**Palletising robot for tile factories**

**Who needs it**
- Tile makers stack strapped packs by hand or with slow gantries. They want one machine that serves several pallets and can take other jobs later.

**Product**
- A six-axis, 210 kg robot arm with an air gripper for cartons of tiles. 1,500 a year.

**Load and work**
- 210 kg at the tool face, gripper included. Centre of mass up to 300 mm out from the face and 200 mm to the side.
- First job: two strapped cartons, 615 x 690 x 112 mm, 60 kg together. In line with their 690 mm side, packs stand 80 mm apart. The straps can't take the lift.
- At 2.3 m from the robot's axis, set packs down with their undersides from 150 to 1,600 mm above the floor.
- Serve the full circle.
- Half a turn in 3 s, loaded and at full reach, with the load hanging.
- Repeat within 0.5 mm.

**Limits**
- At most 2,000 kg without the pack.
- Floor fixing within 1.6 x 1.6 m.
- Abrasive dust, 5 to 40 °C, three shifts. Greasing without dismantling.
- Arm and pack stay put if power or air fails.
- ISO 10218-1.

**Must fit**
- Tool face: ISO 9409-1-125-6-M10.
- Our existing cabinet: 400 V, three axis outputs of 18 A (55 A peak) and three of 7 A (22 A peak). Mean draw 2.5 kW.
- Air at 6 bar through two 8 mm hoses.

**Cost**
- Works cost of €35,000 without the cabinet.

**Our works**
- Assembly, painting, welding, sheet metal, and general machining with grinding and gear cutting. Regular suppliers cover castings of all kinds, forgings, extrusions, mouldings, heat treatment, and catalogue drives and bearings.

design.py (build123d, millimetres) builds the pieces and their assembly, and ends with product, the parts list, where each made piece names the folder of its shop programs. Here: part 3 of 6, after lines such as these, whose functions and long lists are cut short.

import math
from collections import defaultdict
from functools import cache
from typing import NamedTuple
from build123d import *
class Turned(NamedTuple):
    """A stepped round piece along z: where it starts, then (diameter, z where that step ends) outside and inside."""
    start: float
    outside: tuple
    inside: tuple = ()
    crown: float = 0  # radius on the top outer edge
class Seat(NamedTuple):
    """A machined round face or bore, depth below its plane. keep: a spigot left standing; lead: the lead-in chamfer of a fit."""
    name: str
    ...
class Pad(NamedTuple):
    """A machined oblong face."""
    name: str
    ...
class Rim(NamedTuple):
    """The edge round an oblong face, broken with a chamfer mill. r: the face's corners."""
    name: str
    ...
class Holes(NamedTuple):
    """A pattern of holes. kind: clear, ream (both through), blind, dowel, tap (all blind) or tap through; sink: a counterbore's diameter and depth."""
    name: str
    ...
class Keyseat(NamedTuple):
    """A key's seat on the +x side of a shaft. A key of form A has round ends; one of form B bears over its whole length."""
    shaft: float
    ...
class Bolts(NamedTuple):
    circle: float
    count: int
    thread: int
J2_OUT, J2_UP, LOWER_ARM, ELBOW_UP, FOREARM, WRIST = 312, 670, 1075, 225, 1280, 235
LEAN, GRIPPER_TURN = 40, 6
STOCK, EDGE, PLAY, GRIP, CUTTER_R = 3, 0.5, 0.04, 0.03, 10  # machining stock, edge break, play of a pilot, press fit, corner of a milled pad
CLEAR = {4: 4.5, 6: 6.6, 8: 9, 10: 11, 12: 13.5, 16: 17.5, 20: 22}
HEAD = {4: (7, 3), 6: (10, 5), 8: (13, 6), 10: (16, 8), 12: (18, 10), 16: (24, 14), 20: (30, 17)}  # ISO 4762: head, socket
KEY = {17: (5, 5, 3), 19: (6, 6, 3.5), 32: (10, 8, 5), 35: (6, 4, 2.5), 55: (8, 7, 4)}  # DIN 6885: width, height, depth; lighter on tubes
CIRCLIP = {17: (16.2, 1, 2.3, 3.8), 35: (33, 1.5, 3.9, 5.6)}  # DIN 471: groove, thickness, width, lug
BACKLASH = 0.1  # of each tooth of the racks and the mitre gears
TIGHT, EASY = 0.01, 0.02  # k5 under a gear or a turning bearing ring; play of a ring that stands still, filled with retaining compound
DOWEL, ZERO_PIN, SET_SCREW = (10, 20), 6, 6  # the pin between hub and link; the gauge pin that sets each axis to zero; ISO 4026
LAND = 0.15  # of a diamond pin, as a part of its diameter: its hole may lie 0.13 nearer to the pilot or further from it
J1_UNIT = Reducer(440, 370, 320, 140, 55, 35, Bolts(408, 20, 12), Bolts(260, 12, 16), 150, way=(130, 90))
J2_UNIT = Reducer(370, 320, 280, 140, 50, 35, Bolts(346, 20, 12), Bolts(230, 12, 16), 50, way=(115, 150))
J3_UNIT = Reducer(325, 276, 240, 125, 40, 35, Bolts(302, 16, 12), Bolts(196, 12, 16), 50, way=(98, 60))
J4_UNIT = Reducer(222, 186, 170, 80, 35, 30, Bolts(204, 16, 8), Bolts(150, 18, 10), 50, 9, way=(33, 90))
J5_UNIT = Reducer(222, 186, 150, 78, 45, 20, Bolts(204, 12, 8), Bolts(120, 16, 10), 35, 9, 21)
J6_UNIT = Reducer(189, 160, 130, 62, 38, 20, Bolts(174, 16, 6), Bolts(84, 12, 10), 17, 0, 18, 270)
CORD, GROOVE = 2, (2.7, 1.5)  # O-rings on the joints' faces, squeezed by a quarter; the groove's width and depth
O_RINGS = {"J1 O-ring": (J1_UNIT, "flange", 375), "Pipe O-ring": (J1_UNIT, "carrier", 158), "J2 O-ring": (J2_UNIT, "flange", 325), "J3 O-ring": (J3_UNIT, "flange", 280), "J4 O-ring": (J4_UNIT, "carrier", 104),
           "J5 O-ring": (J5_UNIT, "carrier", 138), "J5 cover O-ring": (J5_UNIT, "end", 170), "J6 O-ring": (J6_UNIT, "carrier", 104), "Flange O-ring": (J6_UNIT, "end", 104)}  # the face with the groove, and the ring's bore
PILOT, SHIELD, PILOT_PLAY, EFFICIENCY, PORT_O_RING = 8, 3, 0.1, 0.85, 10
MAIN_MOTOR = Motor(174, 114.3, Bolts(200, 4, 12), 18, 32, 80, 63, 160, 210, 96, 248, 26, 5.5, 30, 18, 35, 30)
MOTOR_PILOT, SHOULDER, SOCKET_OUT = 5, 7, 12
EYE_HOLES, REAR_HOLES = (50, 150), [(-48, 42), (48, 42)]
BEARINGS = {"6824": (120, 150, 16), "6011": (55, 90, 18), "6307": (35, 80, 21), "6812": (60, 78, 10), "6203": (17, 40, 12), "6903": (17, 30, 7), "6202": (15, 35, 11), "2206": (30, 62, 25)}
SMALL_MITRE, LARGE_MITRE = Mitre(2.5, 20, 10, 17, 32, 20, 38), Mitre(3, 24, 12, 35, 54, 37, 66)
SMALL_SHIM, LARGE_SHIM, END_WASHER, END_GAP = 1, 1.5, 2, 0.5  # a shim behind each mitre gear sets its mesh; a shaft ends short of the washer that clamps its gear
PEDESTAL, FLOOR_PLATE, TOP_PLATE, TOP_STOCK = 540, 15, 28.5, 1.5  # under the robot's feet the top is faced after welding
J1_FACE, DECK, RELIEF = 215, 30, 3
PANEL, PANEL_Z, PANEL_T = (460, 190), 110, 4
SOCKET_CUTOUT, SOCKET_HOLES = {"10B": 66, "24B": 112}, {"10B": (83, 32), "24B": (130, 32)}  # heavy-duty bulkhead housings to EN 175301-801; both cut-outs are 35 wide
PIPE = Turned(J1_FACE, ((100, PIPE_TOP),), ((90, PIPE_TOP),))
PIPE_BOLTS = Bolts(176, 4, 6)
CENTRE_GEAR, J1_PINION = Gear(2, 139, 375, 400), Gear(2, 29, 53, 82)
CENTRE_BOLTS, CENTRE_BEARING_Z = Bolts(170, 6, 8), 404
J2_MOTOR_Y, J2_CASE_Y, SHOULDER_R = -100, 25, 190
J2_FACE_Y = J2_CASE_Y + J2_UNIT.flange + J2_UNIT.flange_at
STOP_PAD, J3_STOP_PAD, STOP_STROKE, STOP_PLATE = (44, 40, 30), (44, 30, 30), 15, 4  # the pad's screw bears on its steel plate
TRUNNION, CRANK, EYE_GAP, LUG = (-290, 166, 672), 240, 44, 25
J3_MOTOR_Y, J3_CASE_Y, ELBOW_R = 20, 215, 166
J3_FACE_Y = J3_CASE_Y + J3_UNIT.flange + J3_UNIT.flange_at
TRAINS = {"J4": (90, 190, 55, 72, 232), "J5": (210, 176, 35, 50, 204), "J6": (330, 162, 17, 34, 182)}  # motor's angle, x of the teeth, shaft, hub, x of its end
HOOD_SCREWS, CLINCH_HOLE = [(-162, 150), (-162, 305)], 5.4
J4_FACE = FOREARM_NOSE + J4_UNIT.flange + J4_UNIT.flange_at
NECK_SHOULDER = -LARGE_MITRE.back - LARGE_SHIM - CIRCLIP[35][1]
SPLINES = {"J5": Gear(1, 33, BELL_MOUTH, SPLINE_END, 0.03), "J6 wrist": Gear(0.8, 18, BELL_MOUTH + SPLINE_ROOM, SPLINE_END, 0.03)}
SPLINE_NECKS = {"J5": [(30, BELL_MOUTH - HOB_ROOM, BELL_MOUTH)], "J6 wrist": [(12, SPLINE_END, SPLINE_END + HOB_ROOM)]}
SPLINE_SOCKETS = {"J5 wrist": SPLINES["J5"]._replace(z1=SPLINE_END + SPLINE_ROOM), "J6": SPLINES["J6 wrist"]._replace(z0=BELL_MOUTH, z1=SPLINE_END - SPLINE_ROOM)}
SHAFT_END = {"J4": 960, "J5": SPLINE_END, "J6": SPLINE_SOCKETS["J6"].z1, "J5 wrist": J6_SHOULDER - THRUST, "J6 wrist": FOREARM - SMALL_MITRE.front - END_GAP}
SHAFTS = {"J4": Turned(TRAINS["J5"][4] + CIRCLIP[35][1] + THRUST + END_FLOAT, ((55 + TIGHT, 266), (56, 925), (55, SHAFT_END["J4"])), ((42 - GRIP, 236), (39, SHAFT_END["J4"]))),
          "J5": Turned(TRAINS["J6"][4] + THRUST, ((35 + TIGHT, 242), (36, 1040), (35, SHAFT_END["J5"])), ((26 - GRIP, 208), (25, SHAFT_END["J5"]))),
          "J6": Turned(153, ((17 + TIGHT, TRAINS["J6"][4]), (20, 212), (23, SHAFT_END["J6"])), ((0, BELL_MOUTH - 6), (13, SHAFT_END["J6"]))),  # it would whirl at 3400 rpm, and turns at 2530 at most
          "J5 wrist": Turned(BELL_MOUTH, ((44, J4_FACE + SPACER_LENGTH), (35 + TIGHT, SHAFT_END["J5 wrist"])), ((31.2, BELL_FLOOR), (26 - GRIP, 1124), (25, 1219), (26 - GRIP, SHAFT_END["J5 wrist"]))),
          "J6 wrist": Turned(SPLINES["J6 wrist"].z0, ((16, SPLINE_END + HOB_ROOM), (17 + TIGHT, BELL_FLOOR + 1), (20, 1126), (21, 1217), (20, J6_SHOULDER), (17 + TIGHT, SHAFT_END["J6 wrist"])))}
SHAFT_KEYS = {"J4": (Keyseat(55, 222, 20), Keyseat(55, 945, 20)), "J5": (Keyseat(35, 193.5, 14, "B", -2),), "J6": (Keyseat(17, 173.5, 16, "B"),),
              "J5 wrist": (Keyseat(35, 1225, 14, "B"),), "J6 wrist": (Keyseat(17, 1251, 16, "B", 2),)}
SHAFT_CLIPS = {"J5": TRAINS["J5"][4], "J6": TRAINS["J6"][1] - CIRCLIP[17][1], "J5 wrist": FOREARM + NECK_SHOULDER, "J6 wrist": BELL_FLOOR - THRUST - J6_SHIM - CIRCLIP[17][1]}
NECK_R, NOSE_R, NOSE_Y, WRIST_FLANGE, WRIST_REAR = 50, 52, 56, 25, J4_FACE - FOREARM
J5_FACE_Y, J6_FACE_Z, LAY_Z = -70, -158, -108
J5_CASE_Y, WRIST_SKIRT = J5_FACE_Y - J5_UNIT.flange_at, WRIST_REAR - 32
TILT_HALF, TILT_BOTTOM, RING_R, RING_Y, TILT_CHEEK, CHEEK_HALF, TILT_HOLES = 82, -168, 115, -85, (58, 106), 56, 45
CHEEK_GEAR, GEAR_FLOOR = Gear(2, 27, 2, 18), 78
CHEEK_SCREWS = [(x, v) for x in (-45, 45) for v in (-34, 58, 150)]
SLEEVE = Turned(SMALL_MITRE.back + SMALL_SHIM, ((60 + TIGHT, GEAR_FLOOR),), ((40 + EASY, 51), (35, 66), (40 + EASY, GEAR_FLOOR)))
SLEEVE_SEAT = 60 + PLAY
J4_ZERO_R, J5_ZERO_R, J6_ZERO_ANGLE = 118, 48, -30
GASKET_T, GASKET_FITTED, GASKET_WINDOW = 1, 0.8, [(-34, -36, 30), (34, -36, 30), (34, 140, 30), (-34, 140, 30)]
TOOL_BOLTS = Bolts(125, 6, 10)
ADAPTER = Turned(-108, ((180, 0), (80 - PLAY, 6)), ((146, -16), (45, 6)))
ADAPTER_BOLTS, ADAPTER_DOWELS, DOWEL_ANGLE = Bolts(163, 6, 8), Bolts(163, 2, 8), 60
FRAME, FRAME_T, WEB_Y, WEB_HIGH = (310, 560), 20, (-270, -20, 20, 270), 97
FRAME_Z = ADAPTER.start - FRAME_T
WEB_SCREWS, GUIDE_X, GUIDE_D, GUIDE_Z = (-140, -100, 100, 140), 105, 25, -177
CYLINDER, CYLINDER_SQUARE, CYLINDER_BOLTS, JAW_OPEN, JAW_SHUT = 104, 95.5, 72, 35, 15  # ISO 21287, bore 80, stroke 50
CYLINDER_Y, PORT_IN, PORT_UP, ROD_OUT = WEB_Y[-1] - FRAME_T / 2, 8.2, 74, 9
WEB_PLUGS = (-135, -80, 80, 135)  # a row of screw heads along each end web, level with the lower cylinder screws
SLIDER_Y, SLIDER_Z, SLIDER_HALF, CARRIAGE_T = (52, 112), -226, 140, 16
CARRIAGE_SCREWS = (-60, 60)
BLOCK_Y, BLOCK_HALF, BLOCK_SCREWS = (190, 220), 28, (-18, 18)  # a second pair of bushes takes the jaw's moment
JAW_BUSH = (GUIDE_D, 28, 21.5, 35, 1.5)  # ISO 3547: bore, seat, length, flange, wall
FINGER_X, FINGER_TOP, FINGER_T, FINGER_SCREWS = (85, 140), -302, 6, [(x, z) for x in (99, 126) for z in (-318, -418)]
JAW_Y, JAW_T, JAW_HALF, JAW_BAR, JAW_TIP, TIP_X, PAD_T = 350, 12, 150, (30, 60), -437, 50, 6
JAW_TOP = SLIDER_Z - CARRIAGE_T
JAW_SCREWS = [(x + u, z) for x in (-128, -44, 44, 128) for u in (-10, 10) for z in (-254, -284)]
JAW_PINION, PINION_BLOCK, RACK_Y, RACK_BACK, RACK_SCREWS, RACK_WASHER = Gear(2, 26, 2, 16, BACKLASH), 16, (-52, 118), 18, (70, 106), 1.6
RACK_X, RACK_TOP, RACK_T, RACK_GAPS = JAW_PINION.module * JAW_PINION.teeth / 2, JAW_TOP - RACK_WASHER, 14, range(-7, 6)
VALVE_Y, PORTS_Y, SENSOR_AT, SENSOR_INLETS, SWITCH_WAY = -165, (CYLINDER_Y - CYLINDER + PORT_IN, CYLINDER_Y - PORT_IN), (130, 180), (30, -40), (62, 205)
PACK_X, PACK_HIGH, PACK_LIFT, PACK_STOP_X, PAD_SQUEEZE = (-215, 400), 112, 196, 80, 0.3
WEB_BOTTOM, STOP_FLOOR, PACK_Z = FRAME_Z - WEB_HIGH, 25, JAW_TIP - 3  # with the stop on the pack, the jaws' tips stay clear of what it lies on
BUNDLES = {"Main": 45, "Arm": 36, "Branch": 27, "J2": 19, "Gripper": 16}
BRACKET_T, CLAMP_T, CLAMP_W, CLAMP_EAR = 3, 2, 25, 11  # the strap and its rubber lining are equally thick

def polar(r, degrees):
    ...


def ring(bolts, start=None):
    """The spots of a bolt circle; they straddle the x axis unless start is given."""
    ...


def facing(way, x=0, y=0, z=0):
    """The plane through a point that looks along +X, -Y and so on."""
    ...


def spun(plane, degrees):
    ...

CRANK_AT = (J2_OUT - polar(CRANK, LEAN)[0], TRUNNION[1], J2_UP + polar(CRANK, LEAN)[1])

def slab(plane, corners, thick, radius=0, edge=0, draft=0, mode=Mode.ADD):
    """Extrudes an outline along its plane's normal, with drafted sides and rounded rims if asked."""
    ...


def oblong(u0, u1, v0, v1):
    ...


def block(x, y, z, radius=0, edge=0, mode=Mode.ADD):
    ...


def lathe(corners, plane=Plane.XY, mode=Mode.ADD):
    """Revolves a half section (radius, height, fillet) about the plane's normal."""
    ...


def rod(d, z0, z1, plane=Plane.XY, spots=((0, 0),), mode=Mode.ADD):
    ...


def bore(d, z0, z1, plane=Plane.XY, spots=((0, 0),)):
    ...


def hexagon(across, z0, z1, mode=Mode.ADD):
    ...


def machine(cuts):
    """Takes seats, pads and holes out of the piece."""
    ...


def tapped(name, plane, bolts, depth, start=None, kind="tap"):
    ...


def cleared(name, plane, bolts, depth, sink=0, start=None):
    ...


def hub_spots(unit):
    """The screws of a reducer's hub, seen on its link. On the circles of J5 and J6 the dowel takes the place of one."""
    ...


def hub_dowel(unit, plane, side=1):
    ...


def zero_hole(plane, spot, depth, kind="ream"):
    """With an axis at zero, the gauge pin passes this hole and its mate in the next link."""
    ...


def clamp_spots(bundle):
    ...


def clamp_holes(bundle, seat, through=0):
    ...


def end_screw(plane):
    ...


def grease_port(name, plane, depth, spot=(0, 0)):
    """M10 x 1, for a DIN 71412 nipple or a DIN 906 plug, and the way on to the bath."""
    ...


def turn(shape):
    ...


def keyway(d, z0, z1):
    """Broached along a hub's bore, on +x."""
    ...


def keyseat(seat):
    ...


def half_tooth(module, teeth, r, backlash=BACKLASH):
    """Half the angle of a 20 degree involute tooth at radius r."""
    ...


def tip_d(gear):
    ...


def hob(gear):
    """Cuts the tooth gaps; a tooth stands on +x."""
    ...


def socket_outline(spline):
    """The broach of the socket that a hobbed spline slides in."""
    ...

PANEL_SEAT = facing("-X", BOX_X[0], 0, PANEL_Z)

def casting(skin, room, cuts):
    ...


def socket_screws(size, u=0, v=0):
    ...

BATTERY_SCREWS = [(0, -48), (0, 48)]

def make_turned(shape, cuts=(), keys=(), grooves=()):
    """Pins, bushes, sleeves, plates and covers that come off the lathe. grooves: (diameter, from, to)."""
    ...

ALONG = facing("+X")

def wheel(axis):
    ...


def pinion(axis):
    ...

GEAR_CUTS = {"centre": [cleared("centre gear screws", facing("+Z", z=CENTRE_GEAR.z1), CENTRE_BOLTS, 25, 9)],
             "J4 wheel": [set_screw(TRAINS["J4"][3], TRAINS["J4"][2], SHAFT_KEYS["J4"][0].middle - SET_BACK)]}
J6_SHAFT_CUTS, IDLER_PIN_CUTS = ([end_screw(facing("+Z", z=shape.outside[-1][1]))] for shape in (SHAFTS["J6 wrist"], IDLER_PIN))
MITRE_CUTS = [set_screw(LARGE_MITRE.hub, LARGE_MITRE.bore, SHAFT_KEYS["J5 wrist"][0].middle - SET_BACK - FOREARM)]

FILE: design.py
GEARS = {
    "centre": (Turned(CENTRE_GEAR.z0, ((tip_d(CENTRE_GEAR), CENTRE_GEAR.z1), (128, CENTRE_BEARING_Z), (120 + TIGHT, 420)), ((130, 381), (104, 420))), CENTRE_GEAR),
    "J1 pinion": (Turned(SHOULDER, ((45, J1_PINION.z0), (tip_d(J1_PINION), J1_PINION.z1)), ((MAIN_MOTOR.shaft, J1_PINION.z1),)), J1_PINION),
    **{f"{axis} wheel": wheel(axis) for axis in TRAINS}, **{f"{axis} pinion": pinion(axis) for axis in TRAINS},
    "cheek": (Turned(0, ((24, CHEEK_GEAR.z0), (tip_d(CHEEK_GEAR), CHEEK_GEAR.z1)), ((17, CHEEK_GEAR.z1),)), CHEEK_GEAR),
    **{name: (Turned(gear.z0, ((tip_d(gear), gear.z1),), ((31, 4), (35 - TIGHT, gear.z1))), gear) for name, gear in (("idler", CHEEK_GEAR), ("jaw", JAW_PINION))},
}


def make_gear(which):
    blank, gear = GEARS[which]
    hole, top = blank.inside[-1]
    with BuildPart() as piece:
        turn(blank)
        hob(gear)
        machine(GEAR_CUTS.get(which, ()))
        if which not in ("centre", "idler", "jaw"):
            keyway(round(hole), blank.start, top)
    return piece.part


def shaft_grooves(which):
    """Diameter, start and end of the circlip's groove, and of the neck that the spline's hob runs out in."""
    if which not in SHAFT_CLIPS:
        return []
    x, (d, thick, *_) = SHAFT_CLIPS[which], CIRCLIP[TRAINS[which[:2]][2]]
    return [(d, x - 0.05, x + thick + 0.05), *SPLINE_NECKS.get(which, ())]


def make_drive_shaft(which):
    with BuildPart() as shaft:
        add(make_turned(SHAFTS[which], J6_SHAFT_CUTS * (which == "J6 wrist"), SHAFT_KEYS[which], shaft_grooves(which)))
        if which in SPLINES:
            hob(SPLINES[which])
        if socket := SPLINE_SOCKETS.get(which):
            slab(Plane.XY.offset(socket.z0), socket_outline(socket), socket.z1 - socket.z0, mode=Mode.SUBTRACT)
    return shaft.part


# ======== Wrist

J5_AXIS, LAY_AXIS, IDLER_AXIS = facing("+Y"), facing("+Y", z=LAY_Z), facing("+Y", z=LAY_Z / 2)


@cache
def wrist_skin():
    with BuildPart(mode=Mode.PRIVATE) as skin:
        skirt, front = WRIST_SKIRT, WRIST_REAR + WRIST_FLANGE
        lathe([(0, skirt), (103, skirt, 2), (102, WRIST_REAR + 4, 6), (92, WRIST_REAR + 7, 2), (90, front, 4), (63, front, 4), (NECK_R + 4, -150, 80), (NECK_R, -100, 100), (NECK_R, 0), (0, 0)], ALONG)
        lathe([(0, J5_FACE_Y - PILOT), (84, J5_FACE_Y - PILOT, 2), (84, -54, 10), (NOSE_R + 2, -15, 25), (NOSE_R, NOSE_Y + STOCK), (0, NOSE_Y + STOCK)], J5_AXIS)
        block((skirt + 2, WRIST_REAR), (-108, -98), (-32, 32), 3, 2)  # zero mark pad
        slab(ALONG.offset(skirt), [(96, -22), (J4_ZERO_R + 9, -10, 8), (J4_ZERO_R + 9, 10, 8), (96, 22)], 20)
        rod(14, 30, NOSE_Y + STOCK, J5_AXIS, [(-J5_ZERO_R, 0)])
    return skin.part


@cache
def wrist_room():
    with BuildPart(mode=Mode.PRIVATE) as room:
        lathe([(0, WRIST_REAR - 60), (95, WRIST_REAR - 60), (95, WRIST_REAR - PILOT), (82, WRIST_REAR - PILOT), (82, WRIST_REAR - STOCK), (35, WRIST_REAR - STOCK), (35, -62), (40, -57), (40, -22), (0, -22)], ALONG)
        lathe([(0, -110), (41, -110), (41, 30, 3), (24, 30), (24, 90), (0, 90)], J5_AXIS)  # room for the mitre gears
    return room.part


WRIST_CUTS = [
    Seat("J4 pilot", facing("-X", WRIST_REAR - PILOT), J4_UNIT.carrier_d, PILOT, 1), hub_dowel(J4_UNIT, facing("-X", WRIST_REAR)),
    Seat("mitre way", facing("-X", WRIST_REAR), 77, -55 - WRIST_REAR),
    Seat("J5 shaft bearings", facing("-X", WRIST_REAR), BEARINGS["6307"][1] + EASY, NECK_SHOULDER - WRIST_REAR, 1, bored="blind"),
    zero_hole(facing("-X", WRIST_SKIRT), (J4_ZERO_R, 0), 20),
    Seat("J5 pilot", facing("-Y", y=J5_FACE_Y - PILOT), J5_UNIT.carrier_d, PILOT, 1), hub_dowel(J5_UNIT, facing("-Y", y=J5_FACE_Y)),
    Holes("J5 hub screws", facing("-Y", y=J5_FACE_Y), hub_spots(J5_UNIT), J5_UNIT.hub.thread, 20.5, "tap"),
    Seat("nose face", J5_AXIS.offset(NOSE_Y), 114), zero_hole(J5_AXIS.offset(NOSE_Y), (-J5_ZERO_R, 0), 8, "dowel"),
    Seat("cross shaft way", J5_AXIS.offset(NOSE_Y), 56, 28),
    Seat("sleeve seat", J5_AXIS.offset(NOSE_Y), SLEEVE_SEAT, NOSE_Y - SLEEVE.start, 1, bored="blind"),
    *grease_port("outlet", facing("+Y", -192, 61), 23),  # of the J4 reducer
    Holes("J4 hub screws", ALONG.offset(WRIST_REAR + WRIST_FLANGE), hub_spots(J4_UNIT), 12, WRIST_FLANGE + 1, sink=(17, 9)),
]


def make_wrist_body():
    with BuildPart() as body:
        casting(wrist_skin(), wrist_room(), WRIST_CUTS)
    return body.part


CHEEK_OUTLINE = [(-CHEEK_HALF, TILT_BOTTOM + 2, 8), (CHEEK_HALF, TILT_BOTTOM + 2, 8), (CHEEK_HALF, 54, 24), (-CHEEK_HALF, 54, 24)]


@cache
def tilt_skin():
    with BuildPart(mode=Mode.PRIVATE) as skin:
        low, w = TILT_BOTTOM - STOCK, TILT_HALF
        slab(facing("-Y", y=100), [(-w - 5, low), (w + 5, low), (w + 5, -127), (0, -66, 20), (-w - 5, -127)], 204)  # its gable clears the neck at each end of J5
        block((-w - 5, w + 5), (-104, RING_Y - 1), (low, -60))
        slab(facing("-Y", y=100), [(-w, low), (w, low), (w, -122), (CHEEK_HALF - 4, -50), (4 - CHEEK_HALF, -50), (-w, -122)], 100 - TILT_CHEEK[0] - 1)
        slab(Plane.XY.offset(low), [(-w, -102, 14), (w, -102, 14), (w, 72, 25), (CHEEK_HALF - 4, 99), (4 - CHEEK_HALF, 99), (-w, 72, 25)], 200, mode=Mode.INTERSECT)
        lathe([(0, J5_CASE_Y - STOCK), (RING_R, J5_CASE_Y - STOCK), (RING_R, RING_Y, 8), (0, RING_Y)], J5_AXIS)
        slab(facing("-Y", y=TILT_CHEEK[1] + STOCK), CHEEK_OUTLINE, TILT_CHEEK[1] + STOCK - TILT_CHEEK[0], edge=3)
    return skin.part


@cache
def tilt_room():
    with BuildPart(mode=Mode.PRIVATE) as room:
        lathe([(0, -140), (90, -140), (90, -52), (NOSE_R + 5, -10), (0, -10)], J5_AXIS)
        rod(62, 40, 130, J5_AXIS)
        rod(51, -20, 130, LAY_AXIS)
        rod(22, TILT_BOTTOM - 20, TILT_BOTTOM + 22, spots=[(-52, 64), (52, 64)])
        rod(52, TILT_BOTTOM - 20, LAY_Z)
        block((-52, 52), (-84, 30), (-131, -109), 12, 8)  # grease room
        block((-52, -34), (-84, -62), (-148, -120), 6, 4)  # down to the nipple
        slab(facing("-Y", y=130), oblong(-26, 26, LAY_Z - 26, 0), 130 - GEAR_FLOOR - STOCK, 25)
    return room.part


GEAR_SEAT, TILT_SIDE = J5_AXIS.offset(TILT_CHEEK[1]), facing("-Y", 0, -102, -141)
FLANGE_DOWEL, FLANGE_START = polar(J6_UNIT.case.circle / 2, J6_ZERO_ANGLE), J6_ZERO_ANGLE + 180 / J6_UNIT.case.count
TILT_CUTS = [
    Seat("J5 face", facing("-Y", y=J5_CASE_Y), 240),
    Seat("J5 pilot", facing("-Y", y=J5_CASE_Y), J5_UNIT.case_d, 37, 1),
    tapped("J5 case screws", facing("-Y", y=J5_CASE_Y), J5_UNIT.case, 17),
    Pad("cover face", facing("+Y", 0, TILT_CHEEK[1], -56), 124, 234),
    *[Seat("gear room", axis.offset(TILT_CHEEK[1]), d, TILT_CHEEK[1] - GEAR_FLOOR) for axis, d in ((J5_AXIS, 84), (IDLER_AXIS, 68), (LAY_AXIS, 68))],
    Seat("cheek seal", J5_AXIS.offset(GEAR_FLOOR), 72, 18),
    Seat("cheek bearing", J5_AXIS.offset(GEAR_FLOOR), BEARINGS["6812"][1] + EASY, BEARINGS["6812"][2], 1, bored="blind"),
    Seat("lay shaft way", LAY_AXIS.offset(GEAR_FLOOR), 56, GEAR_FLOOR),
    Seat("sleeve seat", LAY_AXIS.offset(GEAR_FLOOR), SLEEVE_SEAT, GEAR_FLOOR - SLEEVE.start, 1, bored="blind"),
    Holes("idler pin", IDLER_AXIS.offset(GEAR_FLOOR), [(0, 0)], 12, 21, "ream"),
    Holes("gear cover screws", GEAR_SEAT, CHEEK_SCREWS, 6, 13, "tap"), zero_hole(GEAR_SEAT, (0, -J5_ZERO_R), TILT_CHEEK[1] - TILT_CHEEK[0]),
    Pad("underside", facing("-Z", z=TILT_BOTTOM), 180, 220),
    Seat("J6 pilot", facing("-Z", z=TILT_BOTTOM), J6_UNIT.carrier_d, J6_FACE_Z - TILT_BOTTOM, 1),
    Seat("mitre room", facing("-Z", z=J6_FACE_Z), 58, 56),
    Holes("J6 hub screws", facing("-Z", z=J6_FACE_Z), hub_spots(J6_UNIT), J6_UNIT.hub.thread, 18.5, "tap"), hub_dowel(J6_UNIT, facing("-Z", z=J6_FACE_Z)),
    zero_hole(facing("-Z", z=TILT_BOTTOM), FLANGE_DOWEL, 53),
    *grease_port("inlet", TILT_SIDE, 28, (-TILT_HOLES, 0)), Holes("equipment hole", TILT_SIDE, [(TILT_HOLES, 0)], 8, 10, "tap"),
]
J5_COVER_BOLTS = Bolts(J5_UNIT.case.circle, 6, 6)
J5_COVER_CUTS = [cleared("cover screws", facing("+Z", z=26), J5_COVER_BOLTS, 26, 15, 0), Holes("grease outlet", facing("+Z", z=26), [(0, 0)], 10, 10, "tap through", fine=1)]
TOOL_DOWEL = [(TOOL_BOLTS.circle / 2, 0)]
TOOL_FLANGE_CUTS = [cleared("flange screws", facing("+Z", z=-7), J6_UNIT.case, 12, start=FLANGE_START), Holes("case dowel", facing("+Z", z=-7), [FLANGE_DOWEL], ZERO_PIN, 12, "ream"),
                    tapped("tool screws", facing("+Z"), TOOL_BOLTS, 14.9, kind="tap through"), Holes("dowel", facing("+Z"), TOOL_DOWEL, 10, 10, "dowel")]


def make_tilt_housing():
    with BuildPart() as housing:
        casting(tilt_skin(), tilt_room(), TILT_CUTS)
    return housing.part


GEAR_COVER_OUTLINE, GEAR_COVER_HOLES = [(x, -z, r) for x, z, r in CHEEK_OUTLINE], CHEEK_SCREWS + [(0, -J5_ZERO_R)]
COVER_CLAMP = spun(facing("+Z", -10, 120, 6), 45)  # its screws go in with thread sealant
GEAR_COVER_CUTS = [clamp_holes("Branch", COVER_CLAMP, 6)]


def make_gear_cover():
    with BuildPart() as cover:
        slab(Plane.XY, GEAR_COVER_OUTLINE, 6)
        bore(CLEAR[6], 0, 6, spots=GEAR_COVER_HOLES)
        machine(GEAR_COVER_CUTS)
    return cover.part


def make_gear_cover_gasket():
    with BuildPart() as gasket:
        slab(Plane.XY, GEAR_COVER_OUTLINE, GASKET_T)
        slab(Plane.XY, GASKET_WINDOW, GASKET_T, mode=Mode.SUBTRACT)
        bore(CLEAR[6], 0, GASKET_T, spots=GEAR_COVER_HOLES)
    return gasket.part


# ======== Gripper

CYLINDER_SPOTS = [(a * CYLINDER_BOLTS / 2, b * CYLINDER_BOLTS / 2) for a in (-1, 1) for b in (-1, 1)]
VALVE_SCREWS = [(-68, 0), (68, 0)]

FRAME_TOP, BAR_Y = facing("+Z", z=ADAPTER.start), JAW_Y - JAW_BAR[0] / 2
FRAME_CLAMPS = {"across": ("Gripper", spun(facing("+Z", 124, 0, ADAPTER.start), 90)), "gripper": ("Branch", spun(facing("+Z", -50, 122, ADAPTER.start), 20))}
PINION_SEAT, PINION_SCREWS, RACK_SPOTS = facing("-Z", z=WEB_BOTTOM - PINION_BLOCK), [(-25, 0), (25, 0)], [(RACK_X + RACK_BACK - 9, y) for y in RACK_SCREWS]
# Each milled block: its extent in x, y and z, and what is cut into it
BLOCKS = {
    "frame plate": ((-FRAME[0] / 2, FRAME[0] / 2), (-FRAME[1] / 2, FRAME[1] / 2), (FRAME_Z, ADAPTER.start), [
        cleared("adapter screws", FRAME_TOP, ADAPTER_BOLTS, FRAME_T), Holes("web screws", FRAME_TOP, [(x, y) for y in WEB_Y for x in WEB_SCREWS], CLEAR[8], FRAME_T, sink=(14.5, 9)),
        Holes("frame dowels", FRAME_TOP, ring(ADAPTER_DOWELS, DOWEL_ANGLE), ADAPTER_DOWELS.thread, 10.4, "dowel"),
        Holes("hose ways", FRAME_TOP, [(0, side * y) for side in (-1, 1) for y in PORTS_Y], 20, FRAME_T),
        Holes("pack stop screw", facing("-Z", z=FRAME_Z), [(PACK_STOP_X, 0)], 10, FRAME_T, "tap through"), Holes("pinion block screws", facing("-Z", z=FRAME_Z), PINION_SCREWS, 8, FRAME_T, "tap through"),
        Holes("valve screws", FRAME_TOP, [(-105, VALVE_Y + u) for u, _ in VALVE_SCREWS], 6, 13, "tap"),
        Holes("sensor box screws", FRAME_TOP, [(SENSOR_AT[0], SENSOR_AT[1] + u) for u, _ in VALVE_SCREWS], 6, 13, "tap"),
        Holes("switch leads", FRAME_TOP, [(-SWITCH_WAY[0], side * SWITCH_WAY[1]) for side in (-1, 1)], 20, FRAME_T),
        *[clamp_holes(*clamp) for clamp in FRAME_CLAMPS.values()], Rim("upper edge", FRAME_TOP, *FRAME), Rim("lower edge", facing("-Z", z=FRAME_Z), *FRAME)]),
    "web": ((-FRAME[0] / 2, FRAME[0] / 2), (-FRAME_T / 2, FRAME_T / 2), (WEB_BOTTOM, FRAME_Z), [
        *[Seat("guide rod", facing("+Y", x, FRAME_T / 2, GUIDE_Z), GUIDE_D, FRAME_T, 1, bored="through") for x in (-GUIDE_X, GUIDE_X)],
        Holes("cylinder screws", facing("+Y", 0, FRAME_T / 2, GUIDE_Z), CYLINDER_SPOTS, CLEAR[10], FRAME_T),
        Holes("web plugs", facing("+Y", 0, FRAME_T / 2, GUIDE_Z - CYLINDER_BOLTS / 2), [(x, 0) for x in WEB_PLUGS], 10, FRAME_T, "tap through"),
        Pad("key slot", facing("+Y", 0, -FRAME_T / 2, GUIDE_Z + 6), 21, 58, FRAME_T),
        Holes("web screws", facing("+Z", z=FRAME_Z), [(x, 0) for x in WEB_SCREWS], 8, 18, "tap")]),
    "slider": ((-SLIDER_HALF, SLIDER_HALF), SLIDER_Y, (SLIDER_Z, FRAME_Z - 12), [
        *[Seat("bush seat", facing("-Y", x, SLIDER_Y[0], GUIDE_Z), JAW_BUSH[1], SLIDER_Y[1] - SLIDER_Y[0], 1, bored="through") for x in (-GUIDE_X, GUIDE_X)],
        Holes("rod screw", facing("-Y", 0, SLIDER_Y[0], GUIDE_Z), [(0, 0)], CLEAR[12], SLIDER_Y[1] - SLIDER_Y[0], sink=(19.5, 14)),
        Holes("carriage screws", facing("-Z", 0, sum(SLIDER_Y) / 2, SLIDER_Z), [(x, v) for x in CARRIAGE_SCREWS for v in (-18, 18)], 10, 23, "tap")]),
    "bush block": ((-BLOCK_HALF, BLOCK_HALF), BLOCK_Y, (SLIDER_Z, SLIDER_Z + 70), [
        Seat("bush seat", facing("+Y", 0, BLOCK_Y[1], GUIDE_Z), JAW_BUSH[1], BLOCK_Y[1] - BLOCK_Y[0], 1, bored="through"),
        Holes("block screws", facing("-Z", 0, sum(BLOCK_Y) / 2, SLIDER_Z), [(u, 0) for u in BLOCK_SCREWS], 10, 23, "tap")]),
    "carriage": ((-SLIDER_HALF, SLIDER_HALF), (SLIDER_Y[0], JAW_Y), (JAW_TOP, SLIDER_Z), [
        Holes("carriage screws", facing("+Z", 0, sum(SLIDER_Y) / 2, SLIDER_Z), [(x, v) for x in CARRIAGE_SCREWS for v in (-18, 18)], CLEAR[10], CARRIAGE_T),
        Holes("block screws", facing("-Z", 0, sum(BLOCK_Y) / 2, JAW_TOP), [(x + u, 0) for x in (-GUIDE_X, GUIDE_X) for u in BLOCK_SCREWS], CLEAR[10], CARRIAGE_T),
        Holes("bar screws", facing("+Z", 0, BAR_Y, SLIDER_Z), [(x, 0) for x in (-90, 0, 90)], CLEAR[10], CARRIAGE_T),
        Holes("rack screws", facing("+Z", z=SLIDER_Z), RACK_SPOTS, 6, CARRIAGE_T, "tap through")]),
    "pinion block": ((-40, 40), (-30, 30), (WEB_BOTTOM - PINION_BLOCK, WEB_BOTTOM), [
        Holes("pin", PINION_SEAT, [(0, 0)], 12, PINION_BLOCK, "ream"), Holes("block screws", PINION_SEAT, PINION_SCREWS, CLEAR[8], PINION_BLOCK, sink=(14.5, 9))]),
    "rack": ((RACK_X - JAW_PINION.module, RACK_X + RACK_BACK), RACK_Y, (RACK_TOP - RACK_T, RACK_TOP), [Holes("rack screws", facing("+Z", z=RACK_TOP), RACK_SPOTS, CLEAR[6], RACK_T)]),
    "jaw bar": ((-JAW_HALF, JAW_HALF), (JAW_Y - JAW_BAR[0], JAW_Y), (JAW_TOP - JAW_BAR[1], JAW_TOP), [
        Holes("jaw screws", facing("+Y", y=JAW_Y), [(x, -z) for x, z in JAW_SCREWS], 8, 17, "tap"),
        Holes("bar screws", facing("+Z", 0, BAR_Y, JAW_TOP), [(x, 0) for x in (-90, 0, 90)], 10, 23, "tap")]),
}
ADAPTER_CUTS = [cleared("tool screws", facing("+Z"), TOOL_BOLTS, 17), Holes("dowel", facing("+Z"), TOOL_DOWEL, 10, 10.4, "dowel"), tapped("adapter screws", facing("-Z", z=ADAPTER.start), ADAPTER_BOLTS, 18),
                Holes("frame dowels", facing("-Z", z=ADAPTER.start), ring(ADAPTER_DOWELS, -DOWEL_ANGLE), ADAPTER_DOWELS.thread, 10, "dowel")]
PACK_STOP_CUTS = [Holes("stop screw", facing("-Z", z=WEB_BOTTOM - STOP_FLOOR), [(0, 0)], CLEAR[10], STOP_FLOOR)]
GUIDE_ROD = Turned(0, ((GUIDE_D - PLAY, FRAME[1]),))  # f7, as the bushes ask
GUIDE_ROD_CUTS = [Holes("end screw", plane, [(0, 0)], 8, 18, "tap") for plane in (facing("-Z"), facing("+Z", z=FRAME[1]))]
JAW_FACE = [(JAW_HALF, JAW_TIP, 6), (TIP_X, JAW_TIP, 6), (TIP_X, -387, 8), (-125, -387, 10), (-JAW_HALF, -355, 10)]
PAD_REAR, PAD_UPPER = 24, -330  # the pad's centroid lies at the pack's middle, so the weight doesn't turn the pack
PAD_OUTLINE = [(PAD_REAR, PAD_UPPER, 3), (JAW_HALF, PAD_UPPER, 3), *JAW_FACE[:3], (PAD_REAR, JAW_FACE[2][1], 3)]
JAW_CUTS = [Holes("finger screws", facing("+Z", z=JAW_T), FINGER_SCREWS, 6, JAW_T, "tap through")]


def make_block(which, machined=True):
    x, y, z, cuts = BLOCKS[which]
    with BuildPart() as piece:
        block(x, y, z)
        machine(cuts * machined)
    return piece.part


def make_rack():
    m, slope = JAW_PINION.module, math.tan(math.radians(20))
    half = math.pi * m / 4 + BACKLASH / 2
    with BuildPart() as rack:
        add(make_block("rack"))
        for k in RACK_GAPS:
            gap = [(RACK_X + h, k * math.pi * m + side * (half - h * slope)) for h, side in ((-1.25 * m, -1), (1.25 * m, -1), (1.25 * m, 1), (-1.25 * m, 1))]
            slab(Plane.XY.offset(RACK_TOP - RACK_T), gap, RACK_T, mode=Mode.SUBTRACT)
    return rack.part


def make_jaw():
    with BuildPart() as jaw:
        slab(Plane.XY, [(-JAW_HALF, JAW_TOP), (-20, JAW_TOP), (-20, JAW_TOP - 32), (20, JAW_TOP - 32), (20, JAW_TOP), (JAW_HALF, JAW_TOP), *JAW_FACE], JAW_T, 3)
        bore(CLEAR[8], 0, JAW_T, spots=JAW_SCREWS)
        machine(JAW_CUTS)
    return jaw.part


def make_jaw_finger():
    with BuildPart() as finger:
        block(FINGER_X, (JAW_TIP, FINGER_TOP), (0, FINGER_T), 4)
        bore(CLEAR[6], 0, FINGER_T, spots=FINGER_SCREWS)
    return finger.part


def make_jaw_pad():
    with BuildPart() as pad:
        slab(Plane.XY.offset(-PAD_T), PAD_OUTLINE, PAD_T)
    return pad.part


# ======== Bought parts

@cache
def make_screw(d, length):
    """ISO 4762, class 12.9; set with threadlocker, which also seals the holes that reach a grease bath."""
    head, socket = HEAD[d]
    with BuildPart() as screw:
        lathe([(0, -length), (d / 2 - 0.6, -length), (d / 2, 0.6 - length), (d / 2, 0), (head / 2, 0), (head / 2, 0.9 * d), (0.44 * head, d), (0, d)])
        hexagon(socket, 0.45 * d, d, Mode.SUBTRACT)
    return screw.part


@cache
def make_ring(inner, outer, width):
    """Washers, spacers and plain bushes."""
    with BuildPart() as piece:
        lathe(oblong(inner / 2, outer / 2, 0, width))
    return piece.part


def make_nut(d, across, high):
    with BuildPart() as nut:
        hexagon(across, 0, high)
        bore(d, 0, high)
    return nut.part


def make_key(seat):
    width, high, _ = KEY[seat.shaft]
    with BuildPart() as key:
        with BuildSketch():
            (SlotOverall if seat.form == "A" else Rectangle)(seat.length, width)
        extrude(amount=high)
    return key.part


def make_circlip(shaft):
    groove, thick, wide, lug = CIRCLIP[shaft]
    with BuildPart() as clip:
        with BuildSketch():
            with Locations((0, 0.2 * wide)):
                Circle(groove / 2 + 0.8 * wide)
            Rectangle(2.7 * lug, groove, align=(Align.CENTER, Align.MAX))
            Circle(groove / 2 + lug, mode=Mode.INTERSECT)
            Circle(groove / 2, mode=Mode.SUBTRACT)
            Rectangle(0.9 * lug, groove, align=(Align.CENTER, Align.MAX), mode=Mode.SUBTRACT)
            with Locations(*[(side * 0.9 * lug, -groove / 2 - 0.3 * lug) for side in (-1, 1)]):
                Circle(0.22 * lug, mode=Mode.SUBTRACT)
        extrude(amount=thick)
    return clip.part


def make_diamond_pin(d, length):
    """A round shank above z = 0, and a head below it that bears only with two lands, on +y and -y"""
    r, head, land, half = (d + TIGHT) / 2, (d - PLAY) / 2, LAND * d / 2, length / 2
    top = math.sqrt(head ** 2 - land ** 2)
    with BuildPart() as pin:
        lathe([(0, -half), (head - EDGE, -half), (head, 2 * EDGE - half), (head, 0), (r, 0), (r, half - EDGE), (r - EDGE, half), (0, half)])
        for side in (0, 180):
            slab(spun(Plane.XY.offset(-half), side), [(land, d), (land, top), (0.4 * d, 0), (land, -top), (land, -d), (d, -d), (d, d)], half, mode=Mode.SUBTRACT)
    return pin.part


def make_set_screw():
    with BuildPart() as screw:
        lathe([(0, -SET_SCREW), (2.4, -SET_SCREW), (SET_SCREW / 2, 0.6 - SET_SCREW), (SET_SCREW / 2, 0), (0, 0)])
        hexagon(3, -2.3, 0, Mode.SUBTRACT)
    return screw.part


def make_seal(shaft, outer, width):
    a, b = shaft / 2, outer / 2
    w = (b - a) / 4
    with BuildPart() as seal:
        lathe([(a + 0.4, 0), (b, 0), (b, width), (b - w, width), (b - w, 1.5), (a + w, 1.5), (a + w, width - 1), (a, width - 1), (a, width - 2)])
    return seal.part


def make_edge_ring():
    a, b = PIPE.inside[0][0] / 2, PIPE.outside[0][0] / 2
    with BuildPart() as grommet:
        lathe([(a - 2, -10), (a + 0.2, -10), (a + 0.2, 0), (b - 0.2, 0), (b - 1.1, -8), (b + 2, -8), (b + 2, 3, 3), (a - 2, 3, 4)])
    return grommet.part


def make_flanged_bush():
    inner, outer, length, flange, wall = JAW_BUSH
    with BuildPart() as bush:
        rod(outer + 1.5 * GRIP, wall - length, 0)
        rod(flange, 0, wall)
        bore(inner + 2 * GRIP, -length, wall)
    return bush.part


def make_clinch_nut():
    with BuildPart() as nut:
        lathe([(2, -0.9), (CLINCH_HOLE / 2, -0.9), (CLINCH_HOLE / 2, 0), (3.95, 0), (3.95, 2), (2, 2)])
    return nut.part


def make_o_ring(inner, cord):
    with BuildPart() as o_ring:
        Torus((inner + cord) / 2, cord / 2)
    return o_ring.part


def make_bearing_ring(size, which):
    d, outer, width = BEARINGS[size]
    a, b, h = d / 2, outer / 2, (outer - d) / 8
    with BuildPart() as piece:
        if which == "inner":
            lathe([(a, 0), (a + h, 0), (a + h, width / 4), (b - 0.6 * h, width / 4), (b - 0.6 * h, 0.75 * width), (a + h, 0.75 * width), (a + h, width), (a, width)])
        else:
            race, low, high = b - 0.6 * h + 0.02, width / 4 - 0.02, 0.75 * width + 0.02
            lathe([(b, 0), (b, width), (b - h, width), (b - h, high), (race, high), (race, low), (b - h, low), (b - h, 0)])
    return piece.part


@cache
def make_mitre_gear(size):
    """The cone's apex is the origin; keyway and a tooth gap lie on +x."""
    m, teeth, face, hole, hub, front, back = size
    cone, virtual = m * teeth / math.sqrt(2), teeth * math.sqrt(2)
    small = 1 - face / cone
    at = lambda h, k=1: (k * (cone + h) / math.sqrt(2), -k * (cone - h) / math.sqrt(2))

    def gap(k):
        def spot(h, side):
            along, across = polar(cone + h, side * (180 / virtual - half_tooth(m, virtual, cone + h)))
            return Vector(at(along - cone, k)[0], k * across, at(along - cone, k)[1])
        flanks = [[spot(h * m, side) for h in (-1.25, 0, 1.15)] for side in (-1, 1)]
        return Face(Wire([*(Edge.make_three_point_arc(*f) for f in flanks), *(Edge.make_line(flanks[0][i], flanks[1][i]) for i in (0, 2))]))

    with BuildPart() as gear:
        toe = (max(at(-1.5 * m, small)[0] * (size is SMALL_MITRE), hole / 2 + EDGE), -front)
        lathe([(hole / 2, -back), (hub / 2, -back), (hub / 2, at(-2.6 * m)[1]), at(-2.6 * m), at(m), at(m, small), toe, (hole / 2, -front)])
        one = loft([gap(1.05), gap(small - 0.05)], ruled=True, mode=Mode.PRIVATE)
        add([Rot(0, 0, 360 * k / teeth) * one for k in range(teeth)], mode=Mode.SUBTRACT)
        keyway(hole, -back, 0)
        machine(MITRE_CUTS * (size is LARGE_MITRE))
    return gear.part


def reducer_cuts(unit, part):
    front, rear = facing("+Z", z=-unit.flange_at), facing("-Z", z=-unit.flange_at - unit.flange)
    if part == "case" and unit is J6_UNIT:
        return [tapped("flange screws", rear, unit.case, 15, FLANGE_START), zero_hole(rear, FLANGE_DOWEL, unit.flange)]
    if part == "case":
        return [cleared("case screws", rear if unit is J5_UNIT else front, unit.case, unit.flange, unit.case_sink)] + [tapped("cover screws", rear, J5_COVER_BOLTS, 12, 0)] * (unit is J5_UNIT)
    if part == "input" and unit is J6_UNIT:
        return [end_screw(facing("+Z", z=INPUT_ENDS[unit][1]))]
    if part == "input":
        return [tapped("centre gear screws", facing("-Z", z=J1_FACE - CENTRE_GEAR.z0), CENTRE_BOLTS, 16, kind="tap through")] * (unit is J1_UNIT)
    dowel, size = hub_dowel(unit, facing("+Z"), -1), unit.hub.thread
    if unit.hub_sink:
        return [cleared("hub screws", facing("-Z", z=-unit.length), unit.hub, unit.length, unit.hub_sink)._replace(spots=hub_spots(unit)), dowel]
    return [Holes("hub screws", facing("+Z"), hub_spots(unit), size, 1.8 * size, "tap"), dowel] + [tapped("pipe screws", facing("+Z"), PIPE_BOLTS, 14)] * (unit is J1_UNIT)


def sealed_face(unit, face):
    return Plane.XY if face == "carrier" else facing("-Z", z=-unit.length if face == "end" else -unit.flange_at - unit.flange)


def grooves(unit, *faces):
    for owner, face, d in O_RINGS.values():
        if owner is unit and face in faces:
            lathe(oblong(d / 2, d / 2 + GROOVE[0], -GROOVE[1], 0), sealed_face(unit, face), Mode.SUBTRACT)


def running_face(unit, play):
    """Where carrier meets case: two main bearings with the ring of pins between them."""
    r, pins, middle = unit.carrier_d / 2 + play, 0.12 * unit.length - play, -0.6 * unit.length
    return [(r, middle + pins), (r - 4, middle + pins), (r - 4, middle - pins), (r, middle - pins), (r, -unit.length)]


def make_reducer_case(unit):
    r, f, lip, z0, z1 = (unit.case_d - PILOT_PLAY) / 2, unit.flange_d / 2, -12, -unit.flange_at - unit.flange, -unit.flange_at
    rear = [(r - 1, -unit.length), (r, 1 - unit.length), (r, z0)] if z0 > -unit.length else []
    with BuildPart() as case:
        lathe([(unit.carrier_d / 2 + 0.02, lip), *running_face(unit, 0.02), *rear, (f - 0.5, z0), (f, z0 + 0.5), (f, z1 - 0.5), (f - 0.5, z1), (r, z1), (r, lip - 1), (r - 1, lip)])
        if unit.hub_sink:  # an end shield carries the input gear, and its rim is a pilot; the hub screws pass it
            lathe([(0, -unit.length), (r - 1, -unit.length), ((unit.case_d - EASY) / 2, 1 - unit.length), ((unit.case_d - EASY) / 2, z0), (r - 1, z0), (r - 1, SHIELD - unit.length), (0, SHIELD - unit.length)])
            bore(unit.bore + 0.1, -unit.length, 0)
            heads = reducer_cuts(unit, "carrier")[0]
            bore(heads.sink[0] + 1, -SHIELD, 0, spun(heads.plane, GRIPPER_TURN * (unit is J6_UNIT)), heads.spots)
        machine(reducer_cuts(unit, "case"))
        grooves(unit, "flange", "end")
    return case.part


def collar(unit):
    """Where the input gear's teeth meet the three crank gears."""
    return 8 - unit.length, 22 - unit.length


def make_reducer_carrier(unit):
    r, b, (low, high) = (unit.carrier_d - PILOT_PLAY) / 2, unit.bore / 2 + 0.03, collar(unit)
    with BuildPart() as carrier:
        lathe([(b, 0), (r - 1, 0), (r, -1), *running_face(unit, -PILOT_PLAY / 2), (b, -unit.length), (b, low - 0.05), (b + 6, low - 0.05), (b + 6, high + 0.05), (b, high + 0.05)])
        if unit.hub_sink:
            bore(unit.case_d, -unit.length, SHIELD + 0.5 - unit.length)
            bore(unit.bore + 12, -7, 0)
        if unit.way:
            bore(8, -unit.length, 0, spots=[polar(unit.way[0], -unit.way[1])])
        machine(reducer_cuts(unit, "carrier"))
        grooves(unit, "carrier")
    return carrier.part


INPUT_KEYS = {"J5": Keyseat(35, 15, 14, "B"), "J6": Keyseat(17, 21, 16, "B", 2)}
INPUT_ENDS = {J5_UNIT: (-J5_FACE_Y - LARGE_MITRE.back - LARGE_SHIM, 31), J6_UNIT: (LAY_Z - J6_FACE_Z - SMALL_MITRE.back - SMALL_SHIM, LAY_Z - J6_FACE_Z - SMALL_MITRE.front - END_GAP)}  # shoulder, tip
MOTOR_REACH = {J2_UNIT: J2_FACE_Y - J2_MOTOR_Y, J3_UNIT: J3_FACE_Y - J3_MOTOR_Y}
DRAW_SEAT = MAIN_MOTOR.shaft_end + 10


def make_reducer_input(unit):
    with BuildPart() as gear:
        rod(unit.bore + 10, *collar(unit))
        if unit is J1_UNIT:
            top = J1_FACE - CENTRE_GEAR.z0
            lathe([(52, -80), (75, -80), (75, top + 16), (95, top + 16), (95, top), (65 - PLAY / 2, top), (65 - PLAY / 2, top - 5), (52, top - 5)])
            bore(104, top, 0)
        elif unit is J4_UNIT:
            mouth, floor = SHAFT_END["J4"] - 32 - J4_FACE, SHAFT_END["J4"] + 1 - J4_FACE
            rod(unit.bore, floor, -30)
            rod(72, mouth, -unit.length - 1)
            bore(55 + PLAY, mouth, floor)
            keyway(55, mouth, floor)
            bore(38, mouth, 0)
        elif unit in MOTOR_REACH:
            seat = -MOTOR_REACH[unit]
            rod(unit.bore, seat + SHOULDER, 45 - unit.length)
            bore(MAIN_MOTOR.shaft, seat, seat + MAIN_MOTOR.shaft_end + 2)
            keyway(MAIN_MOTOR.shaft, seat, seat + MAIN_MOTOR.shaft_end + 2)
            bore(CLEAR[8], seat, 0)
            bore(18, seat + DRAW_SEAT, 0)
        else:
            shoulder, tip = INPUT_ENDS[unit]
            rod(unit.bore + TIGHT, 0.5 - unit.length, tip)
            rod(unit.bore + 10, -6, shoulder)
            keyseat(INPUT_KEYS["J5" if unit is J5_UNIT else "J6"])
        machine(reducer_cuts(unit, "input"))
    return gear.part


def octagon(square, corner):
    a, b = square / 2, square / 2 - corner
    return [(a, -b), (a, b), (b, a), (-b, a), (-a, b), (-a, -b), (-b, -a), (b, -a)]


def motor_sockets(motor):
    """The mouths of the power and the encoder socket."""
    return (0, motor.square / 2 + SOCKET_OUT, 26 - motor.stator_end), (0, motor.cap_d / 2 + SOCKET_OUT, -(motor.brake_end + motor.cap_end) / 2)


def motor_key(motor):
    return Keyseat(motor.shaft, motor.shaft_end / 2 + 4, motor.key)


def motor_cuts(motor, part):
    if part == "rotor":
        return [Holes("draw bolt", facing("+Z", z=motor.shaft_end), [(0, 0)], 8 if motor is MAIN_MOTOR else 6, 23, "tap")]
    holes = {"stator": Holes("lifting holes", facing("-Y", y=-motor.square / 2), [(0, -z) for z in EYE_HOLES], 8, 16, "tap"),
             "brake": Holes("cover screws", facing("-Z", z=-motor.brake_end), [(u, -v) for u, v in REAR_HOLES], 6, 14, "tap")}
    return [holes[part]] if motor is MAIN_MOTOR and part in holes else []


def rotor_line(motor, gap):
    """Shaft, magnets and brake disc, from the rear to the flange."""
    s, m, air = motor.shaft / 2 + 4 + gap, 0.27 * motor.square + 20 * gap, 5 * gap
    rear, front, disc = 18 - motor.stator_end - air, -24 + air, -motor.stator_end - 10
    return [(s, -motor.brake_end), (s, disc - 6 - air), (m, disc - 6 - air), (m, disc + air), (s, disc + air), (s, rear), (m, rear), (m, front), (s, front)]


def make_motor_part(motor, part):
    body = octagon(motor.square, 0.3 * motor.square)
    with BuildPart() as piece:
        if part == "rotor":
            r = motor.shaft / 2 - 0.01
            lathe([(0, -motor.brake_end - 10), (5, -motor.brake_end - 10), (5, -motor.brake_end), *rotor_line(motor, 0), (motor.shaft / 2 + 4, SHOULDER), (r, SHOULDER),
                   (r, motor.shaft_end - 1), (r - 1, motor.shaft_end), (0, motor.shaft_end)])
            rod(44, -motor.brake_end - 12, -motor.brake_end - 10)  # code disc
            keyseat(motor_key(motor))
        elif part == "encoder":
            lathe([(0, -motor.cap_end), (motor.cap_d / 2 - 2, -motor.cap_end, 6), (motor.cap_d / 2, -motor.brake_end), (0, -motor.brake_end)])
            rod(16, 20, motor_sockets(motor)[1][1], facing("+Y", z=motor_sockets(motor)[1][2]))
            bore(motor.cap_d - 14, 4 - motor.cap_end, -motor.brake_end)
        elif part == "encoder board":
            rod(motor.cap_d - 14, -motor.brake_end - 17.6, -motor.brake_end - 16)
            block((10, 22), (-6, 6), (-motor.brake_end - 16, -motor.brake_end - 13))  # read head
        else:
            if part == "stator":
                slab(Plane.XY.offset(-motor.flange), octagon(motor.square, 0.085 * motor.square), motor.flange)
                slab(Plane.XY.offset(-motor.stator_end), body, motor.stator_end - motor.flange, 3)
                lathe([(0, 0), ((motor.pilot - PLAY) / 2, 0), ((motor.pilot - PLAY) / 2, 3.8), (motor.pilot / 2 - 1, 4.8), (50, 4.8), (50, 2.6), (46, 2.6), (46, 4.8), (0, 4.8)])
                rod(motor.socket_d, 50, motor_sockets(motor)[0][1], facing("+Y", z=motor_sockets(motor)[0][2]))
                bore(CLEAR[motor.bolts.thread], -motor.flange, 0, spots=ring(motor.bolts))
            else:
                slab(Plane.XY.offset(-motor.brake_end), body, motor.brake_end - motor.stator_end, 3, 1)
            lathe([(0, -motor.brake_end), *rotor_line(motor, 0.03), (motor.shaft / 2 + 4.03, 10), (0, 10)], mode=Mode.SUBTRACT)
        machine(motor_cuts(motor, part))
    return piece.part


def make_stop_pad(w, h, t):
    with BuildPart() as pad:
        block((-w / 2, w / 2), (-h / 2, h / 2), (0, t), 4, 1)
        machine([Holes("screw", facing("+Z", z=t), [(0, 0)], CLEAR[6], t, sink=(12, t - STOP_PLATE))])
    return pad.part


def make_clamp(bundle):
    """A two-screw saddle with a rubber lining that goes all round."""
    r, ear = BUNDLES[bundle] / 2, clamp_spots(bundle)[1][1] + 7
    axis, outer = facing("+X", z=r + CLAMP_T), r + 2 * CLAMP_T
    with BuildPart() as clamp:
        block((-CLAMP_W / 2, CLAMP_W / 2), (-ear, ear), (0, CLAMP_T), 4)
        slab(facing("+X", -CLAMP_W / 2), [(-outer, 0, 0), (outer, 0, 0), (outer, r + CLAMP_T + outer), (-outer, r + CLAMP_T + outer)], CLAMP_W, outer - 0.5)
        bore(2 * r, -CLAMP_W, CLAMP_W, axis)
        bore(CLEAR[6], 0, CLAMP_T, spots=clamp_spots(bundle))
    return clamp.part


def make_nipple():
    """DIN 71412 A, M10 x 1."""
    with BuildPart() as nipple:
        lathe([(0, -5.5), (5, -5.5), (5, 3), (2.5, 4), (2.5, 6), (3.25, 7.5), (2, 10.5), (0, 10.5)])
        hexagon(11, 0, 3)
    return nipple.part


def make_plug():
    """DIN 906, M10 x 1."""
    with BuildPart() as plug:
        rod(10, -8, 0)
        hexagon(5, -4, 0, Mode.SUBTRACT)
    return plug.part


def make_socket(size, capped=False):
    """Heavy-duty bulkhead housing with its insert, and a cap where it is spare."""
    a, flange = SOCKET_CUTOUT[size] / 2, SOCKET_HOLES[size][0] / 2 + 5
    with BuildPart() as socket:
        block((-flange, flange), (-22, 22), (0, 4), 4)
        block((-a - 2, a + 2), (-21, 21), (4, 26), 5)
        block((1 - a, a - 1), (-17, 17), (-6, 0), 3)
        if capped:
            block((-a - 2, a + 2), (-23, 23), (20, 34), 8, 3)
            block((-12, 12), (-25, 25), (10, 30), 2)
        else:
            block((2 - a, a - 2), (-17, 17), (12, 26), 3, mode=Mode.SUBTRACT)
        bore(CLEAR[4], 0, 4, spots=socket_screws(size))
    return socket.part


def make_bulkhead(way):
    """An air union or a round socket for a 16 hole."""
    with BuildPart() as union:
        rod(16, -16, 0)
        hexagon(20, 0, 6)
        rod(15, 6, 18)
        if way:
            bore(way, -16, 18)
    return union.part


CELL_SPOTS = [(a * 18, b * 18) for a in (-1, 1) for b in (-1, 1)]
BATTERY_CUTS = [Holes("lid screw", facing("+Z", z=4), [(0, 0)], 4, 14, "tap")]


def make_battery_box(part):
    with BuildPart() as box:
        if part == "lid":
            block((-40, 40), (-40, 40), (4, 12), 6, 2)
            bore(CLEAR[4], 4, 12)
        else:
            block((-42, 42), (-55, 55), (0, 4), 6)
            block((-38, 38), (-38, 38), (-62, 0), 7)
            bore(34.5, -57.5, 4, spots=CELL_SPOTS)
            bore(CLEAR[4], 0, 4, spots=BATTERY_SCREWS)
            machine(BATTERY_CUTS)
    return box.part


CYLINDER_CUTS = {"body": [Holes("mounting", facing("-Z"), CYLINDER_SPOTS, 10, 17, "tap")], "rod": [Holes("rod screw", facing("+Z", z=CYLINDER + ROD_OUT), [(0, 0)], 12, 20, "tap")]}


def make_cylinder(part):
    """Compact air cylinder, rear face at z = 0, rod drawn in; its push-in fittings point to +y."""
    with BuildPart() as piece:
        if part == "body":
            slab(Plane.XY, octagon(CYLINDER_SQUARE, 3), CYLINDER)
            ports = [(0, y - CYLINDER_Y) for y in PORTS_Y]
            rod(14, 45, PORT_UP, facing("+Y"), ports)
            bore(80, 12, CYLINDER - 12)
            bore(64, 5, CYLINDER - 5)
            bore(5, 20, PORT_UP, facing("+Y"), ports)
            bore(20.06, 50, CYLINDER)
        else:
            rod(79.94, 12, CYLINDER - 12 - JAW_OPEN - JAW_SHUT)
            rod(20, 20, CYLINDER + ROD_OUT)
        machine(CYLINDER_CUTS[part])
    return piece.part


VALVE_PORTS, VALVE_INLETS = [(u, 0) for u in (-42, -18, 18, 42)], (8, 29, 50)


def make_valve_block():
    """Two 5/2 valves and a pressure switch on one manifold. The jaws grip with the coils off, and check valves keep the grip if the air fails."""
    with BuildPart() as valve:
        block((-76, 76), (-30, 30), (0, 8), 4)
        block((-60, 60), (-30, 30), (8, 34), 2)
        for u in (-30, 30):
            block((u - 24, u + 24), (-45, 28), (34, 58), 3, 1)
        rod(13, 58, 70, spots=VALVE_PORTS)
        rod(14, 30, 42, facing("-Y"), [(u, 20) for u in VALVE_INLETS])
        rod(10, 30, 38, facing("-Y"), [(-45, 20)])
        bore(CLEAR[6], 0, 8, spots=VALVE_SCREWS)
    return valve.part


def make_sensor_box():
    """Junction box for the switches on the two cylinders."""
    with BuildPart() as box:
        block((-20, 20), (-76, 76), (0, 8), 4)
        block((-20, 20), (-60, 60), (8, 40), 3, 1)
        rod(10, 20, 28, facing("-X"), [(u, -24) for u in SENSOR_INLETS])
        rod(10, 60, 68, facing("-Y"), [(-12, 24)])
        bore(CLEAR[6], 0, 8, spots=[(0, u) for u, _ in VALVE_SCREWS])
    return box.part


def make_tile_pack():
    half = JAW_Y - PAD_T + PAD_SQUEEZE
    with BuildPart() as pack:
        for z in (0, PACK_HIGH / 2):
            block(PACK_X, (-half, half), (z, z + PACK_HIGH / 2), 4, 2)
        for x in (PACK_X[0] + 45, PACK_X[1] - 55):  # straps
            block((x - 5, x + 5), (-half - 1, half + 1), (-1, PACK_HIGH + 1))
        for y in (60 - half, half - 60):
            block((PACK_X[0] - 1, PACK_X[1] + 1), (y - 5, y + 5), (-1, PACK_HIGH + 1))
    return pack.part


# ======== Where the links stand

BASE = Pos(0, 0, PEDESTAL)
ARM = BASE * Plane((J2_OUT, 0, J2_UP), (polar(1, LEAN)[1], 0, polar(1, LEAN)[0]), (0, 1, 0)).location
ELBOW = Pos((ARM * Pos(LOWER_ARM, 0, 0)).position)
FORE = ELBOW * Pos(0, 0, ELBOW_UP)
CENTRE = FORE * Pos(FOREARM, 0, 0)
TOOL = CENTRE * Pos(0, 0, -WRIST) * Rot(0, 0, GRIPPER_TURN)
BALANCER = BASE * Plane(TRUNNION, Vector(0, 1, 0).cross(Vector(CRANK_AT) - Vector(TRUNNION)), Vector(CRANK_AT) - Vector(TRUNNION)).location
SHAFT_LINE, PANEL_FACE = FORE * ALONG.location, BASE * PANEL_SEAT.offset(PANEL_T).location
FLIP = Rot(180, 0, 0)
JAWS = {"left jaw": TOOL * Rot(0, 0, 0), "right jaw": TOOL * Rot(0, 0, 180)}
